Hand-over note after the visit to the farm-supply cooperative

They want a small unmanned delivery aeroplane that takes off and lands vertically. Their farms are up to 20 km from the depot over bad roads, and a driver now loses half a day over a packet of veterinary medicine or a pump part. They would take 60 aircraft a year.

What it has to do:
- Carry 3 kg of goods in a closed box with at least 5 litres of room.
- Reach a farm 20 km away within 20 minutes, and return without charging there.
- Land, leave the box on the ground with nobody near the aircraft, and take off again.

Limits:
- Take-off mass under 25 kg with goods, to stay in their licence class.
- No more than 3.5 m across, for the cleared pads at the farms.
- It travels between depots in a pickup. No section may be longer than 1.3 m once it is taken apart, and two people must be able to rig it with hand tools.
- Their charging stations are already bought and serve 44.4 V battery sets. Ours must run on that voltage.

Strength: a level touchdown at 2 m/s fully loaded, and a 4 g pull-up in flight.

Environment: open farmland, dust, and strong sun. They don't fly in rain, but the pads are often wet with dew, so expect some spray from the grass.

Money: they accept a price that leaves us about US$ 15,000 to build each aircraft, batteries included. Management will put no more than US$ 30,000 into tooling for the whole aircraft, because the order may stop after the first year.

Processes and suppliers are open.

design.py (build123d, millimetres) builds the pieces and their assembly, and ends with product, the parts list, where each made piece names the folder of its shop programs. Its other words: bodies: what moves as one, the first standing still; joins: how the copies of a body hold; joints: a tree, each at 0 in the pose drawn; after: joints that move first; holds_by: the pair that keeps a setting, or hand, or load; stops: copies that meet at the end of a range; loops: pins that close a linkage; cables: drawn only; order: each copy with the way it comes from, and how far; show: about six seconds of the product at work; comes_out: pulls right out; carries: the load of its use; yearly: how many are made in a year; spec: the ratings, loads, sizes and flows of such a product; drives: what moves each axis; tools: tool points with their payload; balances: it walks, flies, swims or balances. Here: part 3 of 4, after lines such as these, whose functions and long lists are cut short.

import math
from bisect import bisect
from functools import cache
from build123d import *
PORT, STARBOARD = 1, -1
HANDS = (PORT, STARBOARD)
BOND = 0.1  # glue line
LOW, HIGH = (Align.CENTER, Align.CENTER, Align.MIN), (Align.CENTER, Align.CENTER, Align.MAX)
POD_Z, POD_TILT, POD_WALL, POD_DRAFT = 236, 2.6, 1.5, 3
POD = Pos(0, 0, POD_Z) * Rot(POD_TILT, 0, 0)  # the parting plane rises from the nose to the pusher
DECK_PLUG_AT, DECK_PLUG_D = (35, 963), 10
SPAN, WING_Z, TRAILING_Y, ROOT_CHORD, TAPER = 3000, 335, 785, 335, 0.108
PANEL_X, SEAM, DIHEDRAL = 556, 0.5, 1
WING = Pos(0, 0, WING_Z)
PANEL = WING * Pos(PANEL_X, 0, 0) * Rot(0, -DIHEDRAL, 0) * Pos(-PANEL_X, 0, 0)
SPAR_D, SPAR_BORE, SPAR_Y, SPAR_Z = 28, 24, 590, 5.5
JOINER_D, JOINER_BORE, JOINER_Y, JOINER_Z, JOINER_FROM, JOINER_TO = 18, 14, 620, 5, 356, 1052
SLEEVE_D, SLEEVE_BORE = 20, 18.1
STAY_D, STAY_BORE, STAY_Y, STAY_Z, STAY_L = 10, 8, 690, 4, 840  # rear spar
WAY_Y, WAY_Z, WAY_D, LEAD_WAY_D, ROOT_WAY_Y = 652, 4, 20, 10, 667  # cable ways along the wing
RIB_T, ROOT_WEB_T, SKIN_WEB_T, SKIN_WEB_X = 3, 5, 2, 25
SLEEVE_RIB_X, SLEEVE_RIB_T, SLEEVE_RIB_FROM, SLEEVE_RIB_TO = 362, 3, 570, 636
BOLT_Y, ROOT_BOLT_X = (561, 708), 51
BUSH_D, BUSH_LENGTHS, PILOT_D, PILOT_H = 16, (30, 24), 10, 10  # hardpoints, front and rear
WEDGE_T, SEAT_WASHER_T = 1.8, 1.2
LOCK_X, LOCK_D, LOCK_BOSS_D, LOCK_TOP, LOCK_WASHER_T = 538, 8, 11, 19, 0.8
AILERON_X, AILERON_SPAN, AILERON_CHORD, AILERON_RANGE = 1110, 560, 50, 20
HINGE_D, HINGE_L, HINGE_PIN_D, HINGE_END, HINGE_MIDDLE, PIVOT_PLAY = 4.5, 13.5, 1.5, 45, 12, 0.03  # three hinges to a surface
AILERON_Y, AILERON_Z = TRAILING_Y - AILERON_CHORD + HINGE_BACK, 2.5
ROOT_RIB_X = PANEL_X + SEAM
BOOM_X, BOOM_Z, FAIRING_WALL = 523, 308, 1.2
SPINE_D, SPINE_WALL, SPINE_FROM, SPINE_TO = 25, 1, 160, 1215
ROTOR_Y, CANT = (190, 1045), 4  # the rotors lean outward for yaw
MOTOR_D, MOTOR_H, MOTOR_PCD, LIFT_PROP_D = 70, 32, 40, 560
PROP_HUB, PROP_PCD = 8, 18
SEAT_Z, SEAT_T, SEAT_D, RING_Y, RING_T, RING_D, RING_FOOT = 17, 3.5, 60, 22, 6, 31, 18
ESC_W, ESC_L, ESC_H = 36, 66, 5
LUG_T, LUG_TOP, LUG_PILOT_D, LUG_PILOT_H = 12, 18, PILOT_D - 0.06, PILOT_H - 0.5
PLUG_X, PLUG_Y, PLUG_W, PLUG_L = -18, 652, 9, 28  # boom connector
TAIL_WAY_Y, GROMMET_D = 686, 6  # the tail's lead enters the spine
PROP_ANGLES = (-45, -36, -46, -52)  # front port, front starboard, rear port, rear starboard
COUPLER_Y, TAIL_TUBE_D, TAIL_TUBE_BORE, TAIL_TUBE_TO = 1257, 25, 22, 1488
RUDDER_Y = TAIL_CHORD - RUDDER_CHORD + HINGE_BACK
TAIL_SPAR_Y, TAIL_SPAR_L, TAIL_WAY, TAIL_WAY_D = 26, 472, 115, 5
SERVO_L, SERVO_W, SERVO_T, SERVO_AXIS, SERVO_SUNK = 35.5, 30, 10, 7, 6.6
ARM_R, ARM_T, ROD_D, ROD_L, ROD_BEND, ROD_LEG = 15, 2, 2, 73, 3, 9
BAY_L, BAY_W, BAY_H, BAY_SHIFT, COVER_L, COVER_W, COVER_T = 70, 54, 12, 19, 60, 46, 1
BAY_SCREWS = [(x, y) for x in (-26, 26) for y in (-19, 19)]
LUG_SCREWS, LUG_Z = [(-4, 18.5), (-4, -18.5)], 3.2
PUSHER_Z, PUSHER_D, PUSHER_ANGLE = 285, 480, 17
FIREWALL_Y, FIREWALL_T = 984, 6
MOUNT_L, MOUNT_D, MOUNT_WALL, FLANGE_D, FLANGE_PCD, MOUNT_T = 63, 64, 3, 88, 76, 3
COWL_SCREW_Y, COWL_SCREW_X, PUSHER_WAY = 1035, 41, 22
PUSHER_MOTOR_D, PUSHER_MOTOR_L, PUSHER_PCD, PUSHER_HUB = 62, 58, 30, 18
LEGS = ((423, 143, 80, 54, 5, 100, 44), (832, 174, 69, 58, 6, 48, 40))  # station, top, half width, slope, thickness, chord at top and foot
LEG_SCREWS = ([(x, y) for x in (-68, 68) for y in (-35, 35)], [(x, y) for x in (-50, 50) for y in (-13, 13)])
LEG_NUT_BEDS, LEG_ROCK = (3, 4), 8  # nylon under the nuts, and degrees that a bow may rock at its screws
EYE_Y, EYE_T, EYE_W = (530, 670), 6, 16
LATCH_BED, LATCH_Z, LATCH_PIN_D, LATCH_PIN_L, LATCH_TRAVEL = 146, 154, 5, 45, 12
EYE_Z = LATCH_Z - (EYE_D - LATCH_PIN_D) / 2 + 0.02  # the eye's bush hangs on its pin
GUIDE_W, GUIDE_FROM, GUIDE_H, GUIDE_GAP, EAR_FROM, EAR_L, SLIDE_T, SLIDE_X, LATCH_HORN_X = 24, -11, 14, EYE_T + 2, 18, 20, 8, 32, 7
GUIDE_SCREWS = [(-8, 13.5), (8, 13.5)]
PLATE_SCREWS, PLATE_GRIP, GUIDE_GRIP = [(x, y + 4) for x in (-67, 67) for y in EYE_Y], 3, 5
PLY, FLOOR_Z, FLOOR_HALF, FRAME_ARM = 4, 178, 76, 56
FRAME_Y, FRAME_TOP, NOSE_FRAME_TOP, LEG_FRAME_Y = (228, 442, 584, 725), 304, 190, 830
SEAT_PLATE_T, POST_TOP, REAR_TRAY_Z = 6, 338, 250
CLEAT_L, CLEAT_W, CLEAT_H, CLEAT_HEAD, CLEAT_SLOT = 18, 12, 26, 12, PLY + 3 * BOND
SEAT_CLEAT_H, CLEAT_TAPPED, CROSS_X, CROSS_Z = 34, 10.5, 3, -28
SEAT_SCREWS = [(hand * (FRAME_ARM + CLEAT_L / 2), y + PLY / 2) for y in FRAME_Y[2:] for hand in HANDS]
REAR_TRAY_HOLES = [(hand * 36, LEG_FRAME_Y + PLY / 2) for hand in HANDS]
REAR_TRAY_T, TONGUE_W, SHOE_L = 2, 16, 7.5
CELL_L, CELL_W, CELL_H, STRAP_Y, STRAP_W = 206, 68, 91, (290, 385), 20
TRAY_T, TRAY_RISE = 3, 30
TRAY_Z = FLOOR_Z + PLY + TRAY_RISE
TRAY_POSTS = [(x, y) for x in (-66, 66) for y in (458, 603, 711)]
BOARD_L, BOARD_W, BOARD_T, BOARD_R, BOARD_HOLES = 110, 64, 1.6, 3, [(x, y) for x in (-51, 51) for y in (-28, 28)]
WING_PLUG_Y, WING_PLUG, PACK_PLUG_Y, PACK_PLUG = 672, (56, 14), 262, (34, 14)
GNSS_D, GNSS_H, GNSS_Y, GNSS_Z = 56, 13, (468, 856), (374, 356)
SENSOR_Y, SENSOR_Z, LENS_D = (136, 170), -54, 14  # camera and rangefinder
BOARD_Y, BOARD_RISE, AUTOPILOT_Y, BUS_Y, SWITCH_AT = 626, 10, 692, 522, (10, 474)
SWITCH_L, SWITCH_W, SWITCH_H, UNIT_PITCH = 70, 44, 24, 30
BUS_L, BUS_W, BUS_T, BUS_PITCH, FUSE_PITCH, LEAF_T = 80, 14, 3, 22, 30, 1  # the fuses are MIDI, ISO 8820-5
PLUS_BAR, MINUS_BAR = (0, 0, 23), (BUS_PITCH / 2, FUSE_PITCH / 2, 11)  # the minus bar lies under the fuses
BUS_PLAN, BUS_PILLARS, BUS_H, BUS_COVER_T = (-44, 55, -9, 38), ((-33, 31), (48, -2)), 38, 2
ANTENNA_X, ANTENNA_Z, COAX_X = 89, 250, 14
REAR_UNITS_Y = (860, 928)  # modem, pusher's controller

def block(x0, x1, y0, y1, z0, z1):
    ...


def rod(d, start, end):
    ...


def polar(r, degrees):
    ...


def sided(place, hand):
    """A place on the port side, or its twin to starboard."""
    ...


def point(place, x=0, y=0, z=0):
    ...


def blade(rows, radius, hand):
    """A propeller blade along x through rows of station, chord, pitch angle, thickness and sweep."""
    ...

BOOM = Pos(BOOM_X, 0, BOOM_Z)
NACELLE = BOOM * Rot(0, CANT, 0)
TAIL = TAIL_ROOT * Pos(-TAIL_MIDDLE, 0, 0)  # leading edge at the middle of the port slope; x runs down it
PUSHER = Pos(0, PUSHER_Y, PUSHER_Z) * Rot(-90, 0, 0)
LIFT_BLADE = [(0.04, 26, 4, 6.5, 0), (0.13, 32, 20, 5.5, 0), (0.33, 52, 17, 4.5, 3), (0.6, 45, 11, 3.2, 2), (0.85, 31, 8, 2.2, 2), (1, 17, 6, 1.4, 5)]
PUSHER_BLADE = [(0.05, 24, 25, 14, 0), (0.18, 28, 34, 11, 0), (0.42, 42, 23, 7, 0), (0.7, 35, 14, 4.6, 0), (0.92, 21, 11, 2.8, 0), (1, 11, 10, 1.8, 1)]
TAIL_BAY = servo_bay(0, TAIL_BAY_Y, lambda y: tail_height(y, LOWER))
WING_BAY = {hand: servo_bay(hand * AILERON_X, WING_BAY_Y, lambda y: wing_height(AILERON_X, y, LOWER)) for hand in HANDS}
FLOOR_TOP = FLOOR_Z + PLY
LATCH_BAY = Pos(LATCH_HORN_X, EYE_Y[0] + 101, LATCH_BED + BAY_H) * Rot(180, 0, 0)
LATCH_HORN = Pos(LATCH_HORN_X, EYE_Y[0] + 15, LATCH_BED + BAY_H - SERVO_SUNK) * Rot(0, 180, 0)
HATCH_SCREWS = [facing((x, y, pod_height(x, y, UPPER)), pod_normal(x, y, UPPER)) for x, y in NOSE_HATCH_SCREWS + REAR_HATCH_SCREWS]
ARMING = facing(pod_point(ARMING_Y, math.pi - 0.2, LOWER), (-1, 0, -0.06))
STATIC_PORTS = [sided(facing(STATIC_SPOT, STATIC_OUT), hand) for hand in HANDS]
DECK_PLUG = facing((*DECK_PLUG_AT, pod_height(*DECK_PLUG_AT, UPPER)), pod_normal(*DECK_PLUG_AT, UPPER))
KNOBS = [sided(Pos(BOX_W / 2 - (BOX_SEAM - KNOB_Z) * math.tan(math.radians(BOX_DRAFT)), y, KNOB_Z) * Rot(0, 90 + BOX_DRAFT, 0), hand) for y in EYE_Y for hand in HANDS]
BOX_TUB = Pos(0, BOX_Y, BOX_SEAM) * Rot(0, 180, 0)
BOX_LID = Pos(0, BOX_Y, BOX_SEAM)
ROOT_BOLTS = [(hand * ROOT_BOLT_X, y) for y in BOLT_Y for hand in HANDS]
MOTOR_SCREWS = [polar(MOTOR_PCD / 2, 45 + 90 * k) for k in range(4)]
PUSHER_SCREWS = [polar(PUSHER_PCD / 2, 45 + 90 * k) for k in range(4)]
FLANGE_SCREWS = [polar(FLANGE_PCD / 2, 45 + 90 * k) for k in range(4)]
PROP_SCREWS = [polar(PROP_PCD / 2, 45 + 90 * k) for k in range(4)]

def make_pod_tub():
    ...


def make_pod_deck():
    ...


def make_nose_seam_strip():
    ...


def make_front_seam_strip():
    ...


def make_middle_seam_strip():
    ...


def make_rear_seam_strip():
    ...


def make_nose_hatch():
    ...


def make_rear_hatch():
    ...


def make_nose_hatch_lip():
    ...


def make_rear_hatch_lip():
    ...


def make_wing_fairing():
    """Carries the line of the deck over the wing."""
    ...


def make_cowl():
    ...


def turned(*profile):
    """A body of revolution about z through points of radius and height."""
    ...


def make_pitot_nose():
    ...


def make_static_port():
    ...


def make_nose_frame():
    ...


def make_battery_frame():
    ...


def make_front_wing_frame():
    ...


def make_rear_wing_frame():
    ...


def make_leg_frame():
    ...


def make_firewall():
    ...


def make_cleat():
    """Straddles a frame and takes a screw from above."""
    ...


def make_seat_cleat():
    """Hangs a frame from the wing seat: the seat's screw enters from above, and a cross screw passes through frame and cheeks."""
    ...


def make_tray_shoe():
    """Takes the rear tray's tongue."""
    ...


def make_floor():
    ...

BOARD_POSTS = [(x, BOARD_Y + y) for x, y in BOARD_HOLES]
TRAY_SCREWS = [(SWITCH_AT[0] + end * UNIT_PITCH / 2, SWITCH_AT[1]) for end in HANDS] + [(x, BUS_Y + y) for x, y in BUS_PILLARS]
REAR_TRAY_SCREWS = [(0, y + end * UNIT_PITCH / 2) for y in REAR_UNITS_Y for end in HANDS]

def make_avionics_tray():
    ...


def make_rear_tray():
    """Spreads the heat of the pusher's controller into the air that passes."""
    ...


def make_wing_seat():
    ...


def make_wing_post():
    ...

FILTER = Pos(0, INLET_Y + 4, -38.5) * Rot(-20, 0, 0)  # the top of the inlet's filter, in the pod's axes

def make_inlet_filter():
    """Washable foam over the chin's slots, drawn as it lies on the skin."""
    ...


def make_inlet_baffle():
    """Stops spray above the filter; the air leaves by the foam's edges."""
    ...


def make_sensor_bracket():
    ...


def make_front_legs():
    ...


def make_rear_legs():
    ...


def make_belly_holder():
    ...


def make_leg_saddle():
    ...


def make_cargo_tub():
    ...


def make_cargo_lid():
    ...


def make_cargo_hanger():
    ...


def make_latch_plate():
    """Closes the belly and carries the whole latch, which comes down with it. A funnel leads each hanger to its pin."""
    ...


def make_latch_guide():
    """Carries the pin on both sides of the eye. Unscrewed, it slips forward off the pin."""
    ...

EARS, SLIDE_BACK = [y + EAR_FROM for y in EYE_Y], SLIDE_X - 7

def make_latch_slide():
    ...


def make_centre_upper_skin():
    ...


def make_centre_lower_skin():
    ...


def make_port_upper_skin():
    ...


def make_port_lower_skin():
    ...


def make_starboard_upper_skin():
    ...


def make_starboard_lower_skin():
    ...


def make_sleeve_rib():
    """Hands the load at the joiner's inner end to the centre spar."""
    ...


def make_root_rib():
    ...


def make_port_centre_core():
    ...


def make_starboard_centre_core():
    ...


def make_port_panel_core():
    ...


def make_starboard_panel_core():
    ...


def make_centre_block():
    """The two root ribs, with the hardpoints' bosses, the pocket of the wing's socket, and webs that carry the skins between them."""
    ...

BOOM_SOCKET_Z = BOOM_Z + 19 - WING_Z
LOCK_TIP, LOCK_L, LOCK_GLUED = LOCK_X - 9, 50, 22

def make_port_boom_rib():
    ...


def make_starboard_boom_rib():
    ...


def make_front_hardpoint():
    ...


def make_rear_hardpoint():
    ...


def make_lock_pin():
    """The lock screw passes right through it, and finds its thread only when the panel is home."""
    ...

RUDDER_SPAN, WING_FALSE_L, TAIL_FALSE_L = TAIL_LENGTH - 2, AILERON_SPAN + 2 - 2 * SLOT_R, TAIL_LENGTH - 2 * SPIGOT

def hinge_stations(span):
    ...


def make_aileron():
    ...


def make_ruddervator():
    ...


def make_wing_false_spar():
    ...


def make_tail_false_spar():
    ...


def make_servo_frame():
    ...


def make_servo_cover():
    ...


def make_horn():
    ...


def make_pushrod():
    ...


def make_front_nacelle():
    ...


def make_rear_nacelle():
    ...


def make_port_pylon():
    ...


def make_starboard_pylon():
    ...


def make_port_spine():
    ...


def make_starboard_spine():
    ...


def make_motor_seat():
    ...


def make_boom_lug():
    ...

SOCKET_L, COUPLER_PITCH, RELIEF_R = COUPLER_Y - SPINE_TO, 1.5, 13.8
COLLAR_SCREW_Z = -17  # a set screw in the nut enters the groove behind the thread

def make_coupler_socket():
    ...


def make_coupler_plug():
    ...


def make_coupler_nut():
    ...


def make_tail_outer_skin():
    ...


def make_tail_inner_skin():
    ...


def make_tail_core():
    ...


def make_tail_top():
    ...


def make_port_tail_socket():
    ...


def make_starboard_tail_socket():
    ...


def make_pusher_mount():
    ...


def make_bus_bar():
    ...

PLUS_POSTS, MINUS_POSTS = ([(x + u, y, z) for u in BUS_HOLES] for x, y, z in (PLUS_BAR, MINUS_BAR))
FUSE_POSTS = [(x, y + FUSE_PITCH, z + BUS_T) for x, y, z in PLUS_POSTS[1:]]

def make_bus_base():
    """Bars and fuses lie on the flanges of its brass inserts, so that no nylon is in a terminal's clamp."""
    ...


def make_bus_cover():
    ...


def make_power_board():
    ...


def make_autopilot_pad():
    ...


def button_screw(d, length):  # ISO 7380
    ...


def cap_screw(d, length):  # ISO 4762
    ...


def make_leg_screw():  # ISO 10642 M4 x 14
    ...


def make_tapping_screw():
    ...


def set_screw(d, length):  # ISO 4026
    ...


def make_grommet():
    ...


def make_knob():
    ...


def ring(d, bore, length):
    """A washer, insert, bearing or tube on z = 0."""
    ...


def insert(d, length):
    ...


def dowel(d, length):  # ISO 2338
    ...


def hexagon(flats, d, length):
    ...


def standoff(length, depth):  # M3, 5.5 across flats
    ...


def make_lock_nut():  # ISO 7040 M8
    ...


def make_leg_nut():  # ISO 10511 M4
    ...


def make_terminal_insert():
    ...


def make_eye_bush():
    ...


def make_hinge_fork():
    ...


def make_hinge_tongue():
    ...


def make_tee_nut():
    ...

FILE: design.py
@cache
def motor_base(d, high, pcd):
    with BuildPart() as base:
        add(turned((11, 0), (d / 2 - 3, 0), (d / 2 - 1, 2), (d / 2 - 1, 6), (12.5, 6), (12.5, high - 7), (11, high - 7), (11, high - 13), (9, high - 13), (9, 7), (11, 7)))
        with PolarLocations(pcd / 2, 4, start_angle=45):
            Cylinder(2, 6, align=LOW, mode=Mode.SUBTRACT)
        with PolarLocations(d / 2 - 7.5, 4):
            Cylinder(3.5, 6, align=LOW, mode=Mode.SUBTRACT)
    return base.part


@cache
def motor_winding(d, high):
    tip = d / 2 - 4.6
    with BuildPart() as stator:
        with BuildSketch(Plane.XY.offset(8)):
            Circle(tip)
            with PolarLocations(tip, 18):
                Rectangle(2 * (tip - 17), 1.6, mode=Mode.SUBTRACT)
            Circle(12.5, mode=Mode.SUBTRACT)
        extrude(amount=high - 15)
    return stator.part


@cache
def motor_bell(d, high, stud):
    with BuildPart() as bell:
        add(turned((0, 0.2), (6.5, 0.2), (6.5, 0.95), (4.98, 0.95), (4.98, high - 6.95), (6.5, high - 6.95), (6.5, high - 5), (d / 2 - 2, high - 5), (d / 2 - 2, 6.5), (d / 2, 6.5),
                   (d / 2, high - 4), (d / 2 - 8, high - 1), (15, high - 1), (15, high), (0, high)))
        with Locations((0, 0, 8)), PolarLocations(d / 2 - 2.8, 20):
            Box(2.4, d / 10, high - 15, align=LOW)  # magnets
        with Locations((0, 0, high)):
            with PolarLocations(d / 2 - 11, 6):
                Cylinder(d / 12, 5, align=HIGH, mode=Mode.SUBTRACT)
            if stud:
                Cylinder(4, stud, align=LOW)
            else:
                Cylinder(2, 5, align=LOW)
                with Locations(*PROP_SCREWS):
                    Cylinder(1.5, 5, align=HIGH, mode=Mode.SUBTRACT)
    return bell.part


def propeller(rows, d, hand, hub_d, hub_h, holes):
    one = Pos(0, 0, hub_h / 2) * blade(rows, d / 2, hand)
    with BuildPart() as prop:
        Cylinder(hub_d / 2, hub_h, align=LOW)
        add([one, Rot(0, 0, 180) * one])
        with Locations((0, 0, hub_h + 5), (0, 0, -5)):
            Cylinder(hub_d / 2 + 14, 10, mode=Mode.SUBTRACT)  # the hub's faces
        for (x, y), bore in holes:
            add(rod(bore, (x, y, -1), (x, y, hub_h + 1)), mode=Mode.SUBTRACT)
    return prop.part


PROP_HOLES = [((0, 0), 4.05), *((at, 3.1) for at in PROP_SCREWS)]


@cache
def make_anticlockwise_propeller():
    return propeller(LIFT_BLADE, LIFT_PROP_D, 1, 34, PROP_HUB, PROP_HOLES)


@cache
def make_clockwise_propeller():
    return propeller(LIFT_BLADE, LIFT_PROP_D, -1, 34, PROP_HUB, PROP_HOLES)


def make_pusher_propeller():
    return propeller(PUSHER_BLADE, PUSHER_D, 1, 36, PUSHER_HUB, [((0, 0), 8.1)])


@cache
def make_propeller_plate():
    with BuildPart() as plate:
        Cylinder(13, 2, align=LOW)
        with Locations(*PROP_SCREWS):
            Cylinder(1.6, 2, align=LOW, mode=Mode.SUBTRACT)
    return plate.part


@cache
def make_lift_controller():
    with BuildPart() as esc:
        with BuildSketch():
            RectangleRounded(ESC_W, ESC_L, 2)
        extrude(amount=-ESC_H)
        with Locations(*[(hand * 14.5, ESC_L / 2 - 4.5, 0) for hand in HANDS]):
            Box(7, 7, 9.5, align=LOW)  # where the supply enters
        with Locations((14.5, -6, 0)):
            Box(7, 12, 8, align=LOW)  # the socket of the motor's leads
        with Locations((0, 0, -ESC_H)), GridLocations(4, 0, 8, 1):
            Box(2, 36, 6, align=HIGH)  # fins
        with Locations(*[(0, end * RING_Y, 0) for end in HANDS]):
            Cylinder(1.6, ESC_H, align=HIGH, mode=Mode.SUBTRACT)
    return esc.part


@cache
def make_servo_case():
    with BuildPart() as case:
        add(block(-22, SERVO_L - 22, -SERVO_W / 2, SERVO_W / 2, SERVO_SUNK - SERVO_T / 2, SERVO_SUNK + SERVO_T / 2))
        add(block(-7.5, -0.5, -21.5, 21.5, LUG_Z, LUG_Z + 2))
        with Locations(*LUG_SCREWS):
            Cylinder(1.2, 20, mode=Mode.SUBTRACT)
        add(rod(5.06, (SERVO_L - 30, SERVO_AXIS, SERVO_SUNK), (SERVO_L, SERVO_AXIS, SERVO_SUNK)), mode=Mode.SUBTRACT)
        add(rod(8, (SERVO_L - 30, SERVO_AXIS, SERVO_SUNK), (SERVO_L - 27, SERVO_AXIS, SERVO_SUNK)), mode=Mode.SUBTRACT)
    return case.part


@cache
def make_servo_arm():
    """The output shaft and its arm, which points down at the origin."""
    inside = SERVO_L - 30 - BAY_SHIFT
    with BuildPart() as arm:
        with BuildSketch(Plane.YZ):
            Circle(4)
            Polygon((-3.6, 0), (-2.5, -ARM_R), (2.5, -ARM_R), (3.6, 0), align=None)
            with Locations((0, -ARM_R)):
                Circle(2.8)
                Circle((ROD_D + PIVOT_PLAY) / 2, mode=Mode.SUBTRACT)
        extrude(amount=ARM_T / 2, both=True)
        add(rod(5, (inside + 0.05, 0, 0), (0, 0, 0)))
        add(rod(7.6, (inside + 0.05, 0, 0), (inside + 2.95, 0, 0)))
    return arm.part


@cache
def cased(length, width, high, tapped=False, lens=0):
    """An electronic unit standing on z = 0, with two M3 holes or a lens underneath."""
    with BuildPart() as unit:
        with BuildSketch():
            RectangleRounded(length, width, min(3, width / 4))
        extrude(amount=high)
        chamfer(unit.edges().group_by(Axis.Z)[-1], 1)
        if tapped:
            with GridLocations(UNIT_PITCH, 0, 2, 1):
                Cylinder(1.5, 7, align=LOW, mode=Mode.SUBTRACT)
        if lens:
            Cylinder(LENS_D / 2, lens, align=HIGH)
    return unit.part


@cache
def plug(length, width, high, nose):
    """A keyed plug whose face is z = 0."""
    with BuildPart() as half:
        Box(length, width, high, align=HIGH)
        extrude(keyed_outline(length, width, 0), nose)
    return half.part


@cache
def socket(length, width, high, nose):
    with BuildPart() as half:
        Box(length, width, high, align=LOW)
        extrude(keyed_outline(length, width, 0.15), nose + 0.3, mode=Mode.SUBTRACT)
    return half.part


def keyed_outline(length, width, play):
    x, y = length / 2 - 2 + play, width / 2 - 2 + play
    with BuildSketch() as outline:
        Polygon((-x, -y), (x, -y), (x, y - 1.5), (x - 1.5, y), (-x, y), align=None)
    return outline.sketch


@cache
def make_tail_plug():
    return turned((0, -6), (5, -6), (5, 0), (7.95, 0), (7.95, 16), (0, 16))


@cache
def make_tail_receptacle():
    return turned((0, -6.3), (0, -16), (7.95, -16), (7.95, 0), (5.1, 0), (5.1, -6.3))


PACK_Y = FRAME_Y[1] - 2 - CELL_L / 2
BATTERY_SOCKET = Pos(0, PACK_PLUG_Y - PACK_Y, CELL_H) * Rot(180, 0, 0)  # on top, under the middle of the hatch


@cache
def make_battery():
    with BuildPart() as pack:
        Box(CELL_W, CELL_L, CELL_H, align=LOW)
        fillet(pack.edges().filter_by(Axis.Y), 3)
        extrude(Plane(BATTERY_SOCKET) * keyed_outline(*PACK_PLUG, 0.15), 8.3, mode=Mode.SUBTRACT)
    return pack.part


@cache
def make_battery_strap():
    with BuildPart() as strap:
        with BuildSketch(Plane.XZ):
            Rectangle(2 * CELL_W + 5, CELL_H + PLY + 3)
            Rectangle(2 * CELL_W + 2, CELL_H + PLY, mode=Mode.SUBTRACT)
        extrude(amount=STRAP_W / 2, both=True)
    return strap.part


@cache
def make_ring_terminal():
    with BuildPart() as lug:
        with BuildSketch():
            Circle(5.5)
            Rectangle(7, 11, align=LOW[1:])
            Circle(2.65, mode=Mode.SUBTRACT)
        extrude(amount=1)
        add(rod(8, (0, 8, 4.2), (0, 19, 4.2)))
    return lug.part


@cache
def make_gnss_receiver():
    with BuildPart() as puck:
        with Locations((0, 0, 2)):
            Cylinder(GNSS_D / 2, GNSS_H, align=LOW)
        fillet(puck.edges().sort_by(Axis.Z)[-1], 7)
        fillet(puck.edges().sort_by(Axis.Z)[0], 3)
        Cylinder(11, 2, align=LOW)
        Cylinder(4.9, 3, align=HIGH)
    return puck.part


@cache
def make_branch_fuse():
    with BuildPart() as fuse:
        with BuildSketch(), Locations((0, FUSE_PITCH / 2)):
            RectangleRounded(12, FUSE_PITCH + 11, 2)
            with GridLocations(0, FUSE_PITCH, 1, 2):
                Circle(2.75, mode=Mode.SUBTRACT)
        extrude(amount=LEAF_T)
        with Locations((0, FUSE_PITCH / 2, LEAF_T / 2)):
            Box(12, 15, 8)
    return fuse.part


def make_main_switch():
    with BuildPart() as switch:
        add(cased(SWITCH_L, SWITCH_W, SWITCH_H, True))
        with Locations((-6, 0, SWITCH_H)), GridLocations(6, 0, 9, 1):
            Box(2, SWITCH_W - 4, 14, align=LOW)  # fins
    return switch.part


def make_radio():
    with BuildPart() as radio:
        add(cased(60, 44, 14, True))
        add([rod(6.4, (-30, hand * COAX_X, 7), (-38, hand * COAX_X, 7)) for hand in HANDS])  # SMA sockets
    return radio.part


def make_static_tee():
    with BuildPart() as tee:
        Box(7, 7, 7, align=LOW)
        for d, mode in ((3.5, Mode.ADD), (2, Mode.SUBTRACT)):
            add([rod(d, (-10, 0, 3.5), (10, 0, 3.5)), rod(d - 0.1, (0, -10, 3.5), (0, 0, 3.5))], mode=mode)
    return tee.part


def make_deck_plug():
    r = DECK_PLUG_D / 2
    with BuildPart() as cap:
        with BuildSketch(Plane.XZ):
            with BuildLine():
                Polyline((0, 1.6), (0, 0), (r - 1.1, 0), (r - 1.1, -9), (r - 0.55, -9), (r + 0.3, -3.8), (r - 0.05, -POD_WALL), (r - 0.05, 0), (r + 1.5, 0), (r + 1.5, 0.6))
                TangentArc((0, 1.6), (r + 1.5, 0.6), tangent=(1, 0))
            make_face()
        revolve(axis=Axis.Z)
        with Locations((0, 0, -0.8)), PolarLocations(r, 4):
            Box(r, 1.4, 9, align=HIGH, mode=Mode.SUBTRACT)  # four sprung fingers
    return cap.part


def make_arming_switch():
    return turned((0, -18), (6, -18), (6, 0), (8, 0), (8, 1.5), (4.5, 1.5), (4.5, 3), (0, 3.5))


# Places of the copies; port comes before starboard


def both(place, local=Location()):
    return [sided(place * local, hand) for hand in HANDS]


def linkage(bay, hinge):
    """The places of a servo's arm and of the pushrod that reaches the horn on that hinge."""
    pin, low, high = point(hinge, z=-ARM_R), -60, 60
    for _ in range(40):
        angle = (low + high) / 2
        arm = bay * Pos(0, SERVO_AXIS, SERVO_SUNK) * Rot(angle, 0, 0)
        low, high = (angle, high) if (pin - point(arm, z=-ARM_R)).length > ROD_L else (low, angle)
    crank, across = point(arm, z=-ARM_R), Plane(bay).x_dir
    return arm, Plane(crank + across * (ARM_T / 2 + ROD_BEND + 0.2), across, across.cross(pin - crank)).location


def axis(place, which="z"):
    return getattr(Plane(place), which + "_dir")


FLIP, ALONG_X, ALONG_Y = Rot(180, 0, 0), Plane.YZ.location, Rot(-90, 0, 0)
BOOMS, PANELS, TAILS, NACELLES = both(BOOM), both(PANEL), both(TAIL), both(NACELLE)
ROTORS = [nacelle_at * Pos(0, y, 0) for y in ROTOR_Y for nacelle_at in NACELLES]
MOTORS = [rotor * Pos(0, 0, SEAT_Z) for rotor in ROTORS]
BELLS = [motor * Rot(0, 0, angle) for motor, angle in zip(MOTORS, PROP_ANGLES)]
PROPS = [bell * Pos(0, 0, MOTOR_H) for bell in BELLS]
SEATS = [rotor * Rot(0, 0, 180 * (k > 1)) for k, rotor in enumerate(ROTORS)]  # lead-in toward the wing
CONTROLLERS = [seat * Pos(0, 0, -RING_FOOT) for seat in SEATS]
PUSHER_BELL = PUSHER * Rot(0, 0, PUSHER_ANGLE)
PUSHER_TIP = PUSHER_BELL * Pos(0, 0, PUSHER_MOTOR_L + PUSHER_HUB)
COUPLERS = [boom * Pos(0, COUPLER_Y, 0) * ALONG_Y for boom in BOOMS]
COLLAR_SCREWS = [coupler * Pos(0, RELIEF_R + 4, COLLAR_SCREW_Z) * ALONG_Y for coupler in COUPLERS]
GROMMETS = both(BOOM, Pos(-SPINE_D / 2, TAIL_WAY_Y, 0) * Rot(0, -90, 0))
LUGS = [boom * Pos(0, y, 0) for y in BOLT_Y for boom in BOOMS]
HARDPOINTS = [[Pos(hand * x, y, z) for x, z in ((ROOT_BOLT_X, POST_TOP), (BOOM_X, BOOM_Z + LUG_TOP)) for hand in HANDS] for y in BOLT_Y]
HINGES = [panel * Pos(hand * AILERON_X, AILERON_Y, AILERON_Z) for hand, panel in zip(HANDS, PANELS)] + [tail * Pos(0, RUDDER_Y, 0) for tail in TAILS] + [LATCH_HORN]
BAYS = [panel * WING_BAY[hand] for hand, panel in zip(HANDS, PANELS)] + [tail * TAIL_BAY for tail in TAILS] + [LATCH_BAY]
FRAMES = [bay * Pos(-BAY_SHIFT, 0, 0) for bay in BAYS]
ARMS, RODS = zip(*map(linkage, BAYS, HINGES))
SURFACE_SPANS = (AILERON_SPAN, AILERON_SPAN, RUDDER_SPAN, RUDDER_SPAN)
KNUCKLES = [hinge * Pos(x, 0, 0) for hinge, span in zip(HINGES, SURFACE_SPANS) for x in hinge_stations(span)]
RETAINERS = [pushrod * Pos(-ROD_BEND - ARM_T - 0.4, y, 0) * Rot(0, -90, 0) for pushrod in RODS for y in (0, ROD_L)]
SERVO_SCREWS = [frame * Pos(x, y, LUG_Z) * FLIP for frame in FRAMES for x, y in LUG_SCREWS]
COVER_SCREWS = [frame * Pos(x, y, 0) * FLIP for frame in FRAMES[:4] for x, y in BAY_SCREWS]
LOCKS = [panel * Pos(hand * LOCK_TIP, STAY_Y, STAY_Z) * Rot(0, 90 * hand, 0) for hand, panel in zip(HANDS, PANELS)]
LOCK_SCREWS = both(PANEL, Pos(LOCK_X, STAY_Y, LOCK_TOP + LOCK_WASHER_T))
LEG_BOLTS = [[Pos(x, leg[0] + y, leg[1] - leg[4]) * FLIP for x, y in screws] for leg, screws in zip(LEGS, LEG_SCREWS)]
LEG_NUTS = [Pos(x, leg[0] + y, leg[1] + bed) for leg, screws, bed in zip(LEGS, LEG_SCREWS, LEG_NUT_BEDS) for x, y in screws]
PLATE_INSERTS = [Pos(x, y, LEGS[0][1]) * FLIP for x, y in PLATE_SCREWS]
TRAY_TOP, SEAT_TOP = TRAY_Z + TRAY_T, FRAME_TOP + SEAT_PLATE_T
BUS, BOARD_Z = Pos(0, BUS_Y, TRAY_TOP), TRAY_TOP + BOARD_RISE
TERMINALS = [BUS * Pos(*post) for post in PLUS_POSTS + MINUS_POSTS + FUSE_POSTS]
ON_PLUS, ON_MINUS, ON_FUSES = ([BUS * Pos(x, y, z + rise) for x, y, z in posts] for posts, rise in ((PLUS_POSTS, BUS_T), (MINUS_POSTS, BUS_T), (FUSE_POSTS, LEAF_T)))
PLUS_RINGS, MINUS_RINGS = [ON_PLUS[0] * Rot(0, 0, 90), *ON_FUSES], [ON_MINUS[0] * Rot(0, 0, 90), *ON_MINUS[1:]]
TERMINAL_WASHERS = [place * Pos(0, 0, LEAF_T) for place in ON_PLUS + ON_MINUS + ON_FUSES]
PACKS = [Pos(hand * (CELL_W / 2 + 1), PACK_Y, FLOOR_TOP) for hand in HANDS]
SEAMS = [POD, POD * Rot(0, 180, 0)]
STATIC_TEE = POD * Pos(5, SENSOR_Y[1] + 5, SENSOR_Z + 12)
ANTENNAS = [Pos(hand * ANTENNA_X, FRAME_Y[3] + PLY, ANTENNA_Z) * ALONG_Y for hand in HANDS]
BOOM_PLUGS = [boom * Pos(hand * PLUG_X, PLUG_Y, WING_Z + BOOM_SOCKET_Z - BOOM_Z) * Rot(0, 0, 90) for hand, boom in zip(HANDS, BOOMS)]
PANEL_PLUGS = [panel * Pos(hand * (PANEL_X + SEAM), WAY_Y, WAY_Z) * Rot(0, -90 * hand, 0) * Rot(0, 0, 90) for hand, panel in zip(HANDS, PANELS)]
WING_PLUG_AT = Pos(0, WING_PLUG_Y, WING_Z - 9)
CLEATS = [Pos(x, y, REAR_TRAY_Z) for x, y in REAR_TRAY_HOLES]
SEAT_CLEATS = [Pos(x, y, FRAME_TOP) * Rot(0, 0, 180 * (x < 0)) for x, y in SEAT_SCREWS]
CROSS_SCREWS = [cleat * Pos(CROSS_X, CLEAT_W / 2, CROSS_Z) * ALONG_Y for cleat in SEAT_CLEATS]
SENSORS = [POD * Pos(0, y, SENSOR_Z) for y in SENSOR_Y]
GNSS = [Pos(0, y, z) for y, z in zip(GNSS_Y, GNSS_Z)]

SHORT_SCREWS = ([Pos(x, y, FLOOR_Z) * FLIP for x, y in TRAY_POSTS] + [Pos(x, y, TRAY_TOP) for x, y in TRAY_POSTS] + [Pos(x, y, TRAY_Z) * FLIP for x, y in TRAY_SCREWS]
                + [Pos(x, y, REAR_TRAY_Z) * FLIP for x, y in REAR_TRAY_SCREWS] + [lug * Pos(0, 0, -RING_FOOT) * FLIP for lug in LUGS] + [POD * place for place in HATCH_SCREWS]
                + [BUS * Pos(x, y, BUS_H + BUS_COVER_T) for x, y in BUS_PILLARS])
LONG_SCREWS = ([Pos(x, eye + y, LATCH_BED - GUIDE_GRIP) * FLIP for eye in EYE_Y for x, y in GUIDE_SCREWS] + [esc * Pos(0, end * RING_Y, -ESC_H) * FLIP for esc in CONTROLLERS for end in HANDS]
               + [Pos(hand * COWL_SCREW_X, COWL_SCREW_Y, PUSHER_Z) * Rot(0, 90 * hand, 0) for hand in HANDS])
BOARD_SCREWS = [Pos(x, y, TRAY_Z) * FLIP for x, y in BOARD_POSTS] + [Pos(x, y, BOARD_Z + BOARD_T) for x, y in BOARD_POSTS]
LIFT_BOLTS = [motor * Pos(x, y, -SEAT_T) * FLIP for motor in MOTORS for x, y in MOTOR_SCREWS]  # with the controller off, their key passes beside the spine
MOTOR_BOLTS = [PUSHER * Pos(x, y, -MOUNT_T) * FLIP for x, y in PUSHER_SCREWS]
FLANGE_BOLTS = [PUSHER * Pos(x, y, MOUNT_T - MOUNT_L) for x, y in FLANGE_SCREWS]
TEE_NUTS = [PUSHER * Pos(x, y, -MOUNT_L - FIREWALL_T) * FLIP for x, y in FLANGE_SCREWS]
PROP_BOLTS = [prop * Pos(x, y, PROP_HUB + 2) for prop in PROPS for x, y in PROP_SCREWS]
SMALL_INSERTS = ([POD * place * Pos(0, 0, -POD_WALL - 2 * BOND) for place in HATCH_SCREWS] + [BUS * Pos(x, y, 0) * FLIP for x, y in BUS_PILLARS]
                 + [BUS * Pos(x, y, BUS_H) for x, y in BUS_PILLARS])


def upright(y):
    return Plane.XZ.offset(-y).location


def spanwise(places, x, length, y=0, z=0):
    """Things that lie along the span from x outward, on both sides."""
    return [place * Pos(x if hand == PORT else -x - length, y, z) * ALONG_X for hand, place in zip(HANDS, places)]


if __name__ == "__main__":
    assembly = Compound(children=[
        POD * make_pod_tub(),  # Pod tub-1
        POD * make_pod_deck(),  # Pod deck-1
        POD * make_nose_hatch(),  # Nose hatch-1
        POD * make_rear_hatch(),  # Rear hatch-1
        POD * make_nose_hatch_lip(),  # Nose hatch lip-1
        POD * make_rear_hatch_lip(),  # Rear hatch lip-1
        POD * make_wing_fairing(),  # Wing fairing-1
        POD * make_cowl(),  # Cowl-1
        POD * Pos(0, -BOND, 0) * Rot(90, 0, 0) * make_pitot_nose(),  # Pitot nose-1
        *[POD * place * make_static_port() for place in STATIC_PORTS],  # Static port
        STATIC_TEE * make_static_tee(),  # Static tee-1
        POD * DECK_PLUG * make_deck_plug(),  # Deck plug-1
        *[place * make_nose_seam_strip() for place in SEAMS],  # Nose seam strip
        *[place * make_front_seam_strip() for place in SEAMS],  # Front seam strip
        *[place * make_middle_seam_strip() for place in SEAMS],  # Middle seam strip
        *[place * make_rear_seam_strip() for place in SEAMS],  # Rear seam strip
        POD * make_sensor_bracket(),  # Sensor bracket-1
        POD * make_inlet_filter(),  # Inlet filter-1
        POD * FILTER * Pos(0, 0, BOND) * make_inlet_baffle(),  # Inlet baffle-1
        upright(FRAME_Y[0] + PLY) * make_nose_frame(),  # Nose frame-1
        upright(FRAME_Y[1] + PLY) * make_battery_frame(),  # Battery frame-1
        upright(FRAME_Y[2] + PLY) * make_front_wing_frame(),  # Front wing frame-1
        upright(FRAME_Y[3] + PLY) * make_rear_wing_frame(),  # Rear wing frame-1
        upright(LEG_FRAME_Y + PLY) * make_leg_frame(),  # Leg frame-1
        upright(FIREWALL_Y + FIREWALL_T) * make_firewall(),  # Firewall-1
        Pos(0, 0, FLOOR_Z) * make_floor(),  # Floor-1
        Pos(0, 0, TRAY_Z) * make_avionics_tray(),  # Avionics tray-1
        Pos(0, 0, REAR_TRAY_Z) * make_rear_tray(),  # Rear tray-1
        Pos(0, FIREWALL_Y - BOND, REAR_TRAY_Z + REAR_TRAY_T / 2) * make_tray_shoe(),  # Tray shoe-1
        Pos(0, 0, FRAME_TOP) * make_wing_seat(),  # Wing seat-1
        *[place * make_cleat() for place in CLEATS],  # Cleat
        *[place * insert(5, 7) for place in CLEATS],  # Cleat insert
        *[place * make_seat_cleat() for place in SEAT_CLEATS],  # Seat cleat
        *[place * button_screw(4, 12) for place in CROSS_SCREWS],  # Cleat screw
        *[Pos(x, y, SEAT_TOP) * ring(15, 5.3, SEAT_WASHER_T) for x, y in SEAT_SCREWS],  # Seat washer
        *[Pos(x, y, SEAT_TOP + SEAT_WASHER_T) * button_screw(5, 16) for x, y in SEAT_SCREWS],  # Seat screw
        *[Pos(x, y, REAR_TRAY_Z + REAR_TRAY_T) * button_screw(5, 10) for x, y in REAR_TRAY_HOLES],  # Rear tray screw
        *[Pos(x, y, SEAT_TOP) * make_wing_post() for x, y in ROOT_BOLTS],  # Wing post
        Pos(0, LEGS[0][0], LEGS[0][1] - LEGS[0][4]) * make_front_legs(),  # Front legs-1
        Pos(0, LEGS[1][0], LEGS[1][1] - LEGS[1][4]) * make_rear_legs(),  # Rear legs-1
        make_belly_holder(),  # Belly holder-1
        make_leg_saddle(),  # Leg saddle-1
        BOX_TUB * make_cargo_tub(),  # Cargo tub-1
        BOX_LID * make_cargo_lid(),  # Cargo lid-1
        *[upright(y) * make_cargo_hanger() for y in EYE_Y],  # Cargo hanger
        *[upright(y) * Pos(0, EYE_Z, -EYE_T / 2) * make_eye_bush() for y in EYE_Y],  # Eye bush
        *[place * make_knob() for place in KNOBS],  # Cargo knob
        make_latch_plate(),  # Latch plate-1
        *[Pos(0, y, LATCH_BED) * make_latch_guide() for y in EYE_Y],  # Latch guide
        Pos(0, 0, LATCH_Z) * make_latch_slide(),  # Latch slide-1
        *[Pos(0, y + EAR_L - LATCH_PIN_L, LATCH_Z) * ALONG_Y * dowel(LATCH_PIN_D, LATCH_PIN_L) for y in EARS],  # Latch pin
        WING * make_centre_upper_skin(),  # Centre upper skin-1
        WING * make_centre_lower_skin(),  # Centre lower skin-1
        WING * make_centre_block(),  # Centre block-1
        WING * make_port_boom_rib(),  # Port boom rib-1
        WING * make_starboard_boom_rib(),  # Starboard boom rib-1
        WING * make_port_centre_core(),  # Port centre core-1
        WING * make_starboard_centre_core(),  # Starboard centre core-1
        *[place * make_sleeve_rib() for place in spanwise((WING, WING), SLEEVE_RIB_X, SLEEVE_RIB_T)],  # Sleeve rib
        WING * Pos(5.2 - PANEL_X, SPAR_Y, SPAR_Z) * ALONG_X * ring(SPAR_D, SPAR_BORE, 2 * PANEL_X - 10.4),  # Centre spar-1
        *[place * ring(SLEEVE_D, SLEEVE_BORE, PANEL_X - JOINER_FROM) for place in spanwise(PANELS, JOINER_FROM, PANEL_X - JOINER_FROM, JOINER_Y, JOINER_Z)],  # Joiner sleeve
        *[place * make_front_hardpoint() for place in HARDPOINTS[0]],  # Front hardpoint
        *[place * make_rear_hardpoint() for place in HARDPOINTS[1]],  # Rear hardpoint
        *[place * Pos(0, 0, length) * ring(9, 5.4, WEDGE_T) for places, length in zip(HARDPOINTS, BUSH_LENGTHS) for place in places],  # Wedge washer
        *[place * Pos(0, 0, BUSH_LENGTHS[0] + WEDGE_T) * cap_screw(5, 30) for place in HARDPOINTS[0]],  # Front wing screw
        *[place * Pos(0, 0, BUSH_LENGTHS[1] + WEDGE_T) * cap_screw(5, 25) for place in HARDPOINTS[1]],  # Rear wing screw
        PANELS[0] * make_port_upper_skin(),  # Port upper skin-1
        PANELS[0] * make_port_lower_skin(),  # Port lower skin-1
        PANELS[1] * make_starboard_upper_skin(),  # Starboard upper skin-1
        PANELS[1] * make_starboard_lower_skin(),  # Starboard lower skin-1
        *[place * make_root_rib() for place in spanwise(PANELS, ROOT_RIB_X, RIB_T)],  # Root rib
        PANELS[0] * make_port_panel_core(),  # Port panel core-1
        PANELS[1] * make_starboard_panel_core(),  # Starboard panel core-1
        *[place * ring(JOINER_D, JOINER_BORE, JOINER_TO - JOINER_FROM) for place in spanwise(PANELS, JOINER_FROM, JOINER_TO - JOINER_FROM, JOINER_Y, JOINER_Z)],  # Joiner
        *[place * ring(STAY_D, STAY_BORE, STAY_L) for place in spanwise(PANELS, ROOT_RIB_X, STAY_L, STAY_Y, STAY_Z)],  # Rear spar
        *[place * make_lock_pin() for place in LOCKS],  # Lock pin
        *[panel * Pos(hand * AILERON_X, 0, 0) * make_wing_false_spar() for hand, panel in zip(HANDS, PANELS)],  # Wing false spar
        *[place * make_aileron() for place in HINGES[:2]],  # Aileron
        *[place * make_ruddervator() for place in HINGES[2:4]],  # Ruddervator
        *[place * make_hinge_fork() for place in KNUCKLES],  # Hinge fork
        *[place * make_hinge_tongue() for place in KNUCKLES],  # Hinge tongue
        *[place * ALONG_X * make_horn() for place in HINGES],  # Horn
        *[place * make_servo_frame() for place in FRAMES],  # Servo frame
        *[place * make_servo_cover() for place in FRAMES[:4]],  # Servo cover
        *[place * make_servo_case() for place in FRAMES],  # Servo case
        *[place * make_servo_arm() for place in ARMS],  # Servo arm
        *[place * make_pushrod() for place in RODS],  # Pushrod
        *[place * ring(4.6, ROD_D - 0.09, 1) for place in RETAINERS],  # Rod retainer
        *[place * make_tapping_screw() for place in SERVO_SCREWS + COVER_SCREWS],  # Servo screw
        BOOMS[0] * make_port_spine(),  # Port spine-1
        BOOMS[1] * make_starboard_spine(),  # Starboard spine-1
        BOOMS[0] * make_port_pylon(),  # Port pylon-1
        BOOMS[1] * make_starboard_pylon(),  # Starboard pylon-1
        *[place * make_front_nacelle() for place in NACELLES],  # Front nacelle
        *[place * make_rear_nacelle() for place in NACELLES],  # Rear nacelle
        *[place * make_boom_lug() for place in LUGS],  # Boom lug
        *[place * make_motor_seat() for place in SEATS],  # Motor seat
        *[place * motor_base(MOTOR_D, MOTOR_H, MOTOR_PCD) for place in MOTORS],  # Lift motor base
        *[place * motor_winding(MOTOR_D, MOTOR_H) for place in MOTORS],  # Lift motor stator
        *[place * Pos(0, 0, z) * ring(22, 10, 6) for place in MOTORS for z in (1, MOTOR_H - 13)],  # Lift motor bearing
        *[place * motor_bell(MOTOR_D, MOTOR_H, 0) for place in BELLS],  # Lift motor bell
        *[PROPS[k] * make_clockwise_propeller() for k in (0, 3)],  # Clockwise propeller
        *[PROPS[k] * make_anticlockwise_propeller() for k in (1, 2)],  # Anticlockwise propeller
        *[place * Pos(0, 0, PROP_HUB) * make_propeller_plate() for place in PROPS],  # Propeller plate
        *[place * cap_screw(3, 14) for place in PROP_BOLTS],  # Propeller screw
        *[place * make_lift_controller() for place in CONTROLLERS],  # Lift controller
        *[place * make_coupler_socket() for place in COUPLERS],  # Coupler socket
        *[place * make_coupler_plug() for place in COUPLERS],  # Coupler plug
        *[place * make_coupler_nut() for place in COUPLERS],  # Coupler nut
        *[place * set_screw(3, 4) for place in COLLAR_SCREWS],  # Collar screw
        *[place * make_grommet() for place in GROMMETS],  # Grommet
        *[place * Pos(0, 0, 4) * ring(TAIL_TUBE_D, TAIL_TUBE_BORE, TAIL_TUBE_TO - COUPLER_Y - 4) for place in COUPLERS],  # Tail tube
        BOOMS[0] * make_port_tail_socket(),  # Port tail socket-1
        BOOMS[1] * make_starboard_tail_socket(),  # Starboard tail socket-1
        make_tail_top(),  # Tail top-1
        *[place * make_tail_outer_skin() for place in TAILS],  # Tail outer skin
        *[place * make_tail_inner_skin() for place in TAILS],  # Tail inner skin
        *[place * make_tail_core() for place in TAILS],  # Tail core
        *[place * make_tail_false_spar() for place in TAILS],  # Tail false spar
        *[place * Pos(-TAIL_SPAR_L / 2, TAIL_SPAR_Y, 0) * ALONG_X * ring(STAY_D, STAY_BORE, TAIL_SPAR_L) for place in TAILS],  # Tail spar
        PUSHER * make_pusher_mount(),  # Pusher mount-1
        PUSHER * motor_base(PUSHER_MOTOR_D, PUSHER_MOTOR_L, PUSHER_PCD),  # Pusher motor base-1
        PUSHER * motor_winding(PUSHER_MOTOR_D, PUSHER_MOTOR_L),  # Pusher motor stator-1
        *[PUSHER * Pos(0, 0, z) * ring(22, 10, 6) for z in (1, PUSHER_MOTOR_L - 13)],  # Pusher motor bearing
        PUSHER_BELL * motor_bell(PUSHER_MOTOR_D, PUSHER_MOTOR_L, 32),  # Pusher motor bell-1
        PUSHER_TIP * FLIP * make_pusher_propeller(),  # Pusher propeller-1
        PUSHER_TIP * ring(30, 8.2, 3),  # Pusher washer-1
        PUSHER_TIP * Pos(0, 0, 3) * make_lock_nut(),  # Lock nut-1
        *[Pos(x, y, FRAME_TOP - 1.6) * FLIP * make_lock_nut() for x, y in ROOT_BOLTS],  # Lock nut
        *[Pos(x, y, FRAME_TOP) * FLIP * ring(16, 8.4, 1.6) for x, y in ROOT_BOLTS],  # Washer
        *[place * make_battery() for place in PACKS],  # Battery
        *[place * BATTERY_SOCKET * plug(*PACK_PLUG, 22, 8) for place in PACKS],  # Battery plug
        *[Pos(0, y, FLOOR_Z + (CELL_H + PLY) / 2) * make_battery_strap() for y in STRAP_Y],  # Battery strap
        Pos(*SWITCH_AT, TRAY_TOP) * make_main_switch(),  # Main switch-1
        BUS * make_bus_base(),  # Bus base-1
        BUS * Pos(0, 0, BUS_H) * make_bus_cover(),  # Bus cover-1
        *[BUS * Pos(*spot) * make_bus_bar() for spot in (PLUS_BAR, MINUS_BAR)],  # Bus bar
        *[place * make_branch_fuse() for place in ON_PLUS[1:]],  # Branch fuse
        *[place * make_ring_terminal() for place in PLUS_RINGS + MINUS_RINGS],  # Ring terminal
        *[place * ring(9, 5.4, WEDGE_T) for place in TERMINAL_WASHERS],  # Wedge washer
        *[place * Pos(0, 0, WEDGE_T) * button_screw(5, 12) for place in TERMINAL_WASHERS],  # Terminal screw
        *[place * make_terminal_insert() for place in TERMINALS],  # Terminal insert
        Pos(0, BOARD_Y, BOARD_Z) * make_power_board(),  # Power board-1
        *[Pos(x, y, TRAY_TOP) * standoff(BOARD_RISE, 5) for x, y in BOARD_POSTS],  # Board standoff
        *[Pos(x, y, FLOOR_TOP) * standoff(TRAY_RISE, 8) for x, y in TRAY_POSTS],  # Tray standoff
        Pos(0, AUTOPILOT_Y, TRAY_TOP) * make_autopilot_pad(),  # Autopilot pad-1
        Pos(0, AUTOPILOT_Y, TRAY_TOP + 5) * cased(85, 44, 20),  # Autopilot-1
        Pos(0, REAR_UNITS_Y[0], REAR_TRAY_Z + REAR_TRAY_T) * Rot(0, 0, 90) * make_radio(),  # Radio-1
        *[place * cased(12, 96, 2) for place in ANTENNAS],  # Antenna
        Pos(0, REAR_UNITS_Y[1], REAR_TRAY_Z + REAR_TRAY_T) * Rot(0, 0, 90) * cased(70, 36, 24, True),  # Pusher controller-1
        SENSORS[0] * cased(26, 24, 12, lens=12),  # Camera-1
        SENSORS[1] * cased(28, 26, 12, lens=20),  # Rangefinder-1
        SENSORS[0] * Pos(0, 0, 12) * cased(22, 20, 10),  # Airspeed sensor-1
        Pos(-23, EYE_Y[1], LATCH_BED) * cased(20, 10, 12),  # Box sensor-1
        *[place * make_gnss_receiver() for place in GNSS],  # Satellite receiver
        POD * ARMING * Pos(0, 0, 0.2) * make_arming_switch(),  # Arming switch-1
        POD * ARMING * Pos(0, 0, -POD_WALL - 0.3) * FLIP * hexagon(14, 12, 2.5),  # Arming switch nut-1
        WING_PLUG_AT * plug(*WING_PLUG, 28, 7),  # Wing plug-1
        WING_PLUG_AT * socket(*WING_PLUG, 20, 7),  # Wing socket-1
        *[place * plug(PLUG_L, PLUG_W, 16, 5) for place in BOOM_PLUGS],  # Boom plug
        *[place * socket(PLUG_L, PLUG_W, 17.9, 5) for place in BOOM_PLUGS],  # Boom socket
        *[place * plug(18, 8, 12, 5) for place in PANEL_PLUGS],  # Aileron plug
        *[place * socket(18, 8, 11.5, 5) for place in PANEL_PLUGS],  # Aileron socket
        *[place * Pos(0, 0, -22.4) * make_tail_plug() for place in COUPLERS],  # Tail plug
        *[place * Pos(0, 0, -22.5) * make_tail_receptacle() for place in COUPLERS],  # Tail receptacle
        *[place * button_screw(3, 8) for place in SHORT_SCREWS],  # Short screw
        *[place * button_screw(3, 12) for place in LONG_SCREWS],  # Long screw
        *[place * button_screw(3, 6) for place in BOARD_SCREWS],  # Board screw
        *[place * button_screw(4, 8) for place in LIFT_BOLTS],  # Lift motor screw
        *[place * cap_screw(4, 8) for place in MOTOR_BOLTS],  # Motor screw
        *[place * cap_screw(4, 10) for place in FLANGE_BOLTS],  # Mount screw
        *[place * make_tee_nut() for place in TEE_NUTS],  # Tee nut
        *[place * make_leg_screw() for place in LEG_BOLTS[0]],  # Leg screw
        *[place * button_screw(4, 16) for place in LEG_BOLTS[1]],  # Rear leg screw
        *[place * make_leg_nut() for place in LEG_NUTS],  # Leg nut
        *[place * insert(4, 5) for place in PLATE_INSERTS],  # Insert M4
        *[place * Pos(0, 0, PLATE_GRIP) * button_screw(4, 8) for place in PLATE_INSERTS],  # Latch plate screw
        *[place * Pos(0, 0, -LOCK_WASHER_T) * ring(9, 4.3, LOCK_WASHER_T) for place in LOCK_SCREWS],  # Lock washer
        *[place * cap_screw(4, 25) for place in LOCK_SCREWS],  # Lock screw
        *[place * insert(3, 4) for place in SMALL_INSERTS],  # Insert M3
    ])


def of(piece, *numbers):
    return [f"{piece}-{n}" for n in numbers or (1,)]


def run(piece, first, count):
    return of(piece, *range(first, first + count))


def put(copies, way=None, travel=0, **more):
    return {"put": copies, **({"from": tuple(way), "travel": travel} if way is not None else {}), **more}


def driven(piece, places, first, count, travel=16):
    """Screws, inserts and pins go in one by one, each along its own axis."""
    return [put(of(piece, n), axis(places[n - 1]), travel) for n in range(first, first + count)]


def group(name, *steps):
    return {"group": name, "steps": [step for item in steps for step in (item if isinstance(item, list) else [item])]}


def made(folder, material, finish, **more):
    return {"folder": folder, "material": material, "finish": finish, **more}


def bought(name, material, finish, grams, **more):
    return {"bought": name, "material": material, "finish": finish, "grams": grams, **more}


def thread(d, pitch, start, end, male=False):
    return {"male": male, "d": d, "pitch": pitch, "from": tuple(start), "to": tuple(end)}


def tapped(d, pitch, spots, z0, z1):
    return [thread(d, pitch, (x, y, z0), (x, y, z1)) for x, y in spots]


def lead(d, finish, *points, place=Location(), hand=PORT, first=None, last=None):
    """A cable on the airframe through points; first and last are the ways in which it leaves and arrives."""
    spots = [Vector(p) for p in points]
    ways = [(b - a).normalized() * (c - b).length + (c - b).normalized() * (b - a).length for a, b, c in zip(spots, spots[1:], spots[2:])]
    ways = [Vector(first) if first else spots[1] - spots[0], *ways, Vector(last) if last else spots[-1] - spots[-2]]
    spot = lambda p: point(place, hand * p.X, p.Y, p.Z)
    return {"d": d, "finish": finish, "through": [["frame", tuple(spot(p)), tuple((spot(p + w) - spot(p)).normalized())] for p, w in zip(spots, ways)]}


def cores(finishes, d, *points, **more):
    """Two or three wires that lie side by side, in a bundle d across."""
    stops, side, rings = lead(d, None, *points, **more)["through"], Vector(1, 2, 3), []
    for _, spot, way in stops:
        side = (side - Vector(way) * side.dot(Vector(way))).normalized()
        rings.append(Plane(spot, side, way).location)
    return [{"d": round(0.45 * d, 1), "finish": finish,
             "through": [["frame", tuple(point(ring_at, *polar(0.27 * d, 360 * k / len(finishes)), 0)), way] for ring_at, (_, _, way) in zip(rings, stops)]}
            for k, finish in enumerate(finishes)]


def paired(d, plus, minus, **ways):
    """The two leads of a heavy circuit, tied side by side so that their fields cancel at the compasses."""
    return [lead(d, RED_WIRE, *plus, **ways), lead(d, BLACK_WIRE, *minus, **ways)]


def barrel(terminal):
    return point(terminal, 0, 19, 4.2)


UP, DOWN, AFT, FORE = (0, 0, 1), (0, 0, -1), (0, 1, 0), (0, -1, 0)
POD_UP = axis(POD)
SIDES = ((1, PORT, "Port"), (2, STARBOARD, "Starboard"))
ROTOR_NAMES = ("front port rotor", "front starboard rotor", "rear port rotor", "rear starboard rotor")
ROTOR_PROPS = ("Clockwise propeller-1", "Anticlockwise propeller-1", "Anticlockwise propeller-2", "Clockwise propeller-2")
SURFACE_NAMES = ("port aileron", "starboard aileron", "port ruddervator", "starboard ruddervator", "latch")
SURFACES = (*of("Aileron", 1, 2), *of("Ruddervator", 1, 2), "Latch slide-1")
STRIPS = ("Nose seam strip", "Front seam strip", "Middle seam strip", "Rear seam strip")
POD_FRAMES = ("Nose frame", "Battery frame", "Front wing frame", "Rear wing frame", "Leg frame", "Firewall")
WHITE, BLACK, BARE = "white paint", "black anodised", "aluminium"
RED_WIRE, BLACK_WIRE, SIGNAL = "red plastic", "black plastic", "grey plastic"  # thin-wall ETFE aircraft wire
PAIR, PHASES, SERVO_WIRES = (RED_WIRE, BLACK_WIRE), (BLACK_WIRE,) * 3, (RED_WIRE, BLACK_WIRE, "orange plastic")
AL6061, AL7075, STAINLESS, ACETAL = "aluminium 6061-T6", "aluminium 7075-T6", "stainless spring steel 301", "acetal (POM)"
LIFT_MOTOR = "brushless outrunner motor 6020, 180 KV, 12S, 9 kgf on a 22 inch propeller"
PUSHER_MOTOR = "brushless outrunner motor 5240, 200 KV, 12S, 2 kW"
SERVO = "digital thin wing servo 10 mm, metal gears, 7.4 V, 1 N m and 1.7 A at stall"
HINGE = "demountable pin hinge 4.5 x 27 for control surfaces, with a 1.5 mm stainless split pin"
UNIT_HOLES = tapped(3, 0.5, [(end * UNIT_PITCH / 2, 0) for end in HANDS], 0, 7)


def carbon(d, bore, length, kind=""):
    return bought(f"carbon fibre tube {d} x {bore} x {length:.0f}{kind}", "carbon fibre", "black plastic", round(1.55e-3 * math.pi / 4 * (d * d - bore * bore) * length))


def servo_steps(n):
    """The servo goes into its frame from outside; then come the cover, the pushrod and its retainers."""
    out, across = -axis(BAYS[n - 1]), axis(BAYS[n - 1], "x")
    steps = [put([f"Servo case-{n}", f"Servo arm-{n}"], out, 30), *driven("Servo screw", SERVO_SCREWS, 2 * n - 1, 2)]
    if n < 5:
        steps += [put(of("Servo cover", n), out, 25), *driven("Servo screw", SERVO_SCREWS + COVER_SCREWS, 4 * n + 7, 4)]
    return steps + [put(of("Pushrod", n), across, 12), put(run("Rod retainer", 2 * n - 1, 2), -across, 4)]


def surface_steps(n):
    """A control surface goes on from behind with its hinges. Their split pins are drawn to take it off again."""
    hinge, name = HINGES[n - 1], SURFACE_NAMES[n - 1]
    knuckles = [put([f"Hinge fork-{k}", f"Hinge tongue-{k}"], -axis(hinge, "y"), 20) for k in range(3 * n - 2, 3 * n + 1)]
    return [group(name, put([SURFACES[n - 1]]), knuckles, put(of("Horn", n), -axis(hinge), 15)), put([f"@{name}"], axis(hinge, "y"), 65), *servo_steps(n)]


def panel_group(n, hand, side):
    out, up = axis(PANELS[n - 1], "x") * hand, axis(PANELS[n - 1])
    return group(
        f"{side} panel", put(of("Root rib", n)), put(of("Rear spar", n), out, 10), put(of("Joiner", n), out, 210), put(of("Lock pin", n), -out, 40), put(of("Aileron plug", n), out, 15),
        put(of(f"{side} panel core"), up, 40), put(of("Wing false spar", n), AFT, 45),
        put(of(f"{side} lower skin"), -up, 40), put(of("Servo frame", n), up, 40), put(of(f"{side} upper skin"), up, 40), surface_steps(n))


def slope_group(n, hand, side):
    down, back, up = axis(TAILS[n - 1], "x") * hand, axis(TAILS[n - 1], "y"), axis(TAILS[n - 1])
    return [put(of("Tail spar", n), down, 30), put(of("Tail core", n), up, 30), put(of("Tail false spar", n), back, 60), put(of(f"{side} tail socket"), down, 35),
            put(of("Tail inner skin", n), -up, 30), put(of("Servo frame", n + 2), up, 30), put(of("Tail outer skin", n), up, 30), *surface_steps(n + 2),
            put(of("Tail tube", n), FORE, 115), put(of("Coupler nut", n), FORE, 35), put(of("Coupler plug", n), FORE, 62), put(of("Tail plug", n), FORE, 20)]


def nacelle_group(k, name):
    up = axis(ROTORS[k - 1])
    motor = [f"Lift motor {part}-{k}" for part in ("base", "stator", "bell")] + run("Lift motor bearing", 2 * k - 1, 2)
    return group(f"nacelle {k}", group(f"motor {k}", put(of("Motor seat", k)), put(motor, up, 10), driven("Lift motor screw", LIFT_BOLTS, 4 * k - 3, 4, 10)),
                 put([name]), put([f"@motor {k}"], up, 50))


def boom_group(n, hand, side):
    steps = [put(of(f"{side} pylon")), put(of("Boom lug", n, n + 2), UP, 55), put(of("Boom plug", n), UP, 35), put(of(f"{side} spine"), AFT, 690),
             put(of("Grommet", n), path=[[-4 * hand, 0, 0], [0, 0, 45]])]
    steps += [step for k in (n, n + 2) for step in driven("Short screw", SHORT_SCREWS, 20 + k, 1)]
    for k, name, way, travel in ((n, "Front nacelle", FORE, 325), (n + 2, "Rear nacelle", AFT, 385)):
        steps += [nacelle_group(k, f"{name}-{n}"), put([f"@nacelle {k}"], way, travel), put(of("Lift controller", k), -axis(ROTORS[k - 1]), 25), *driven("Long screw", LONG_SCREWS, 2 * k + 3, 2)]
    return group(f"{side} boom", steps, put(of("Coupler socket", n), AFT, 30), put(of("Tail receptacle", n), AFT, 45))


def glued(one, *others):
    return [[one, other, "glue"] for other in others]
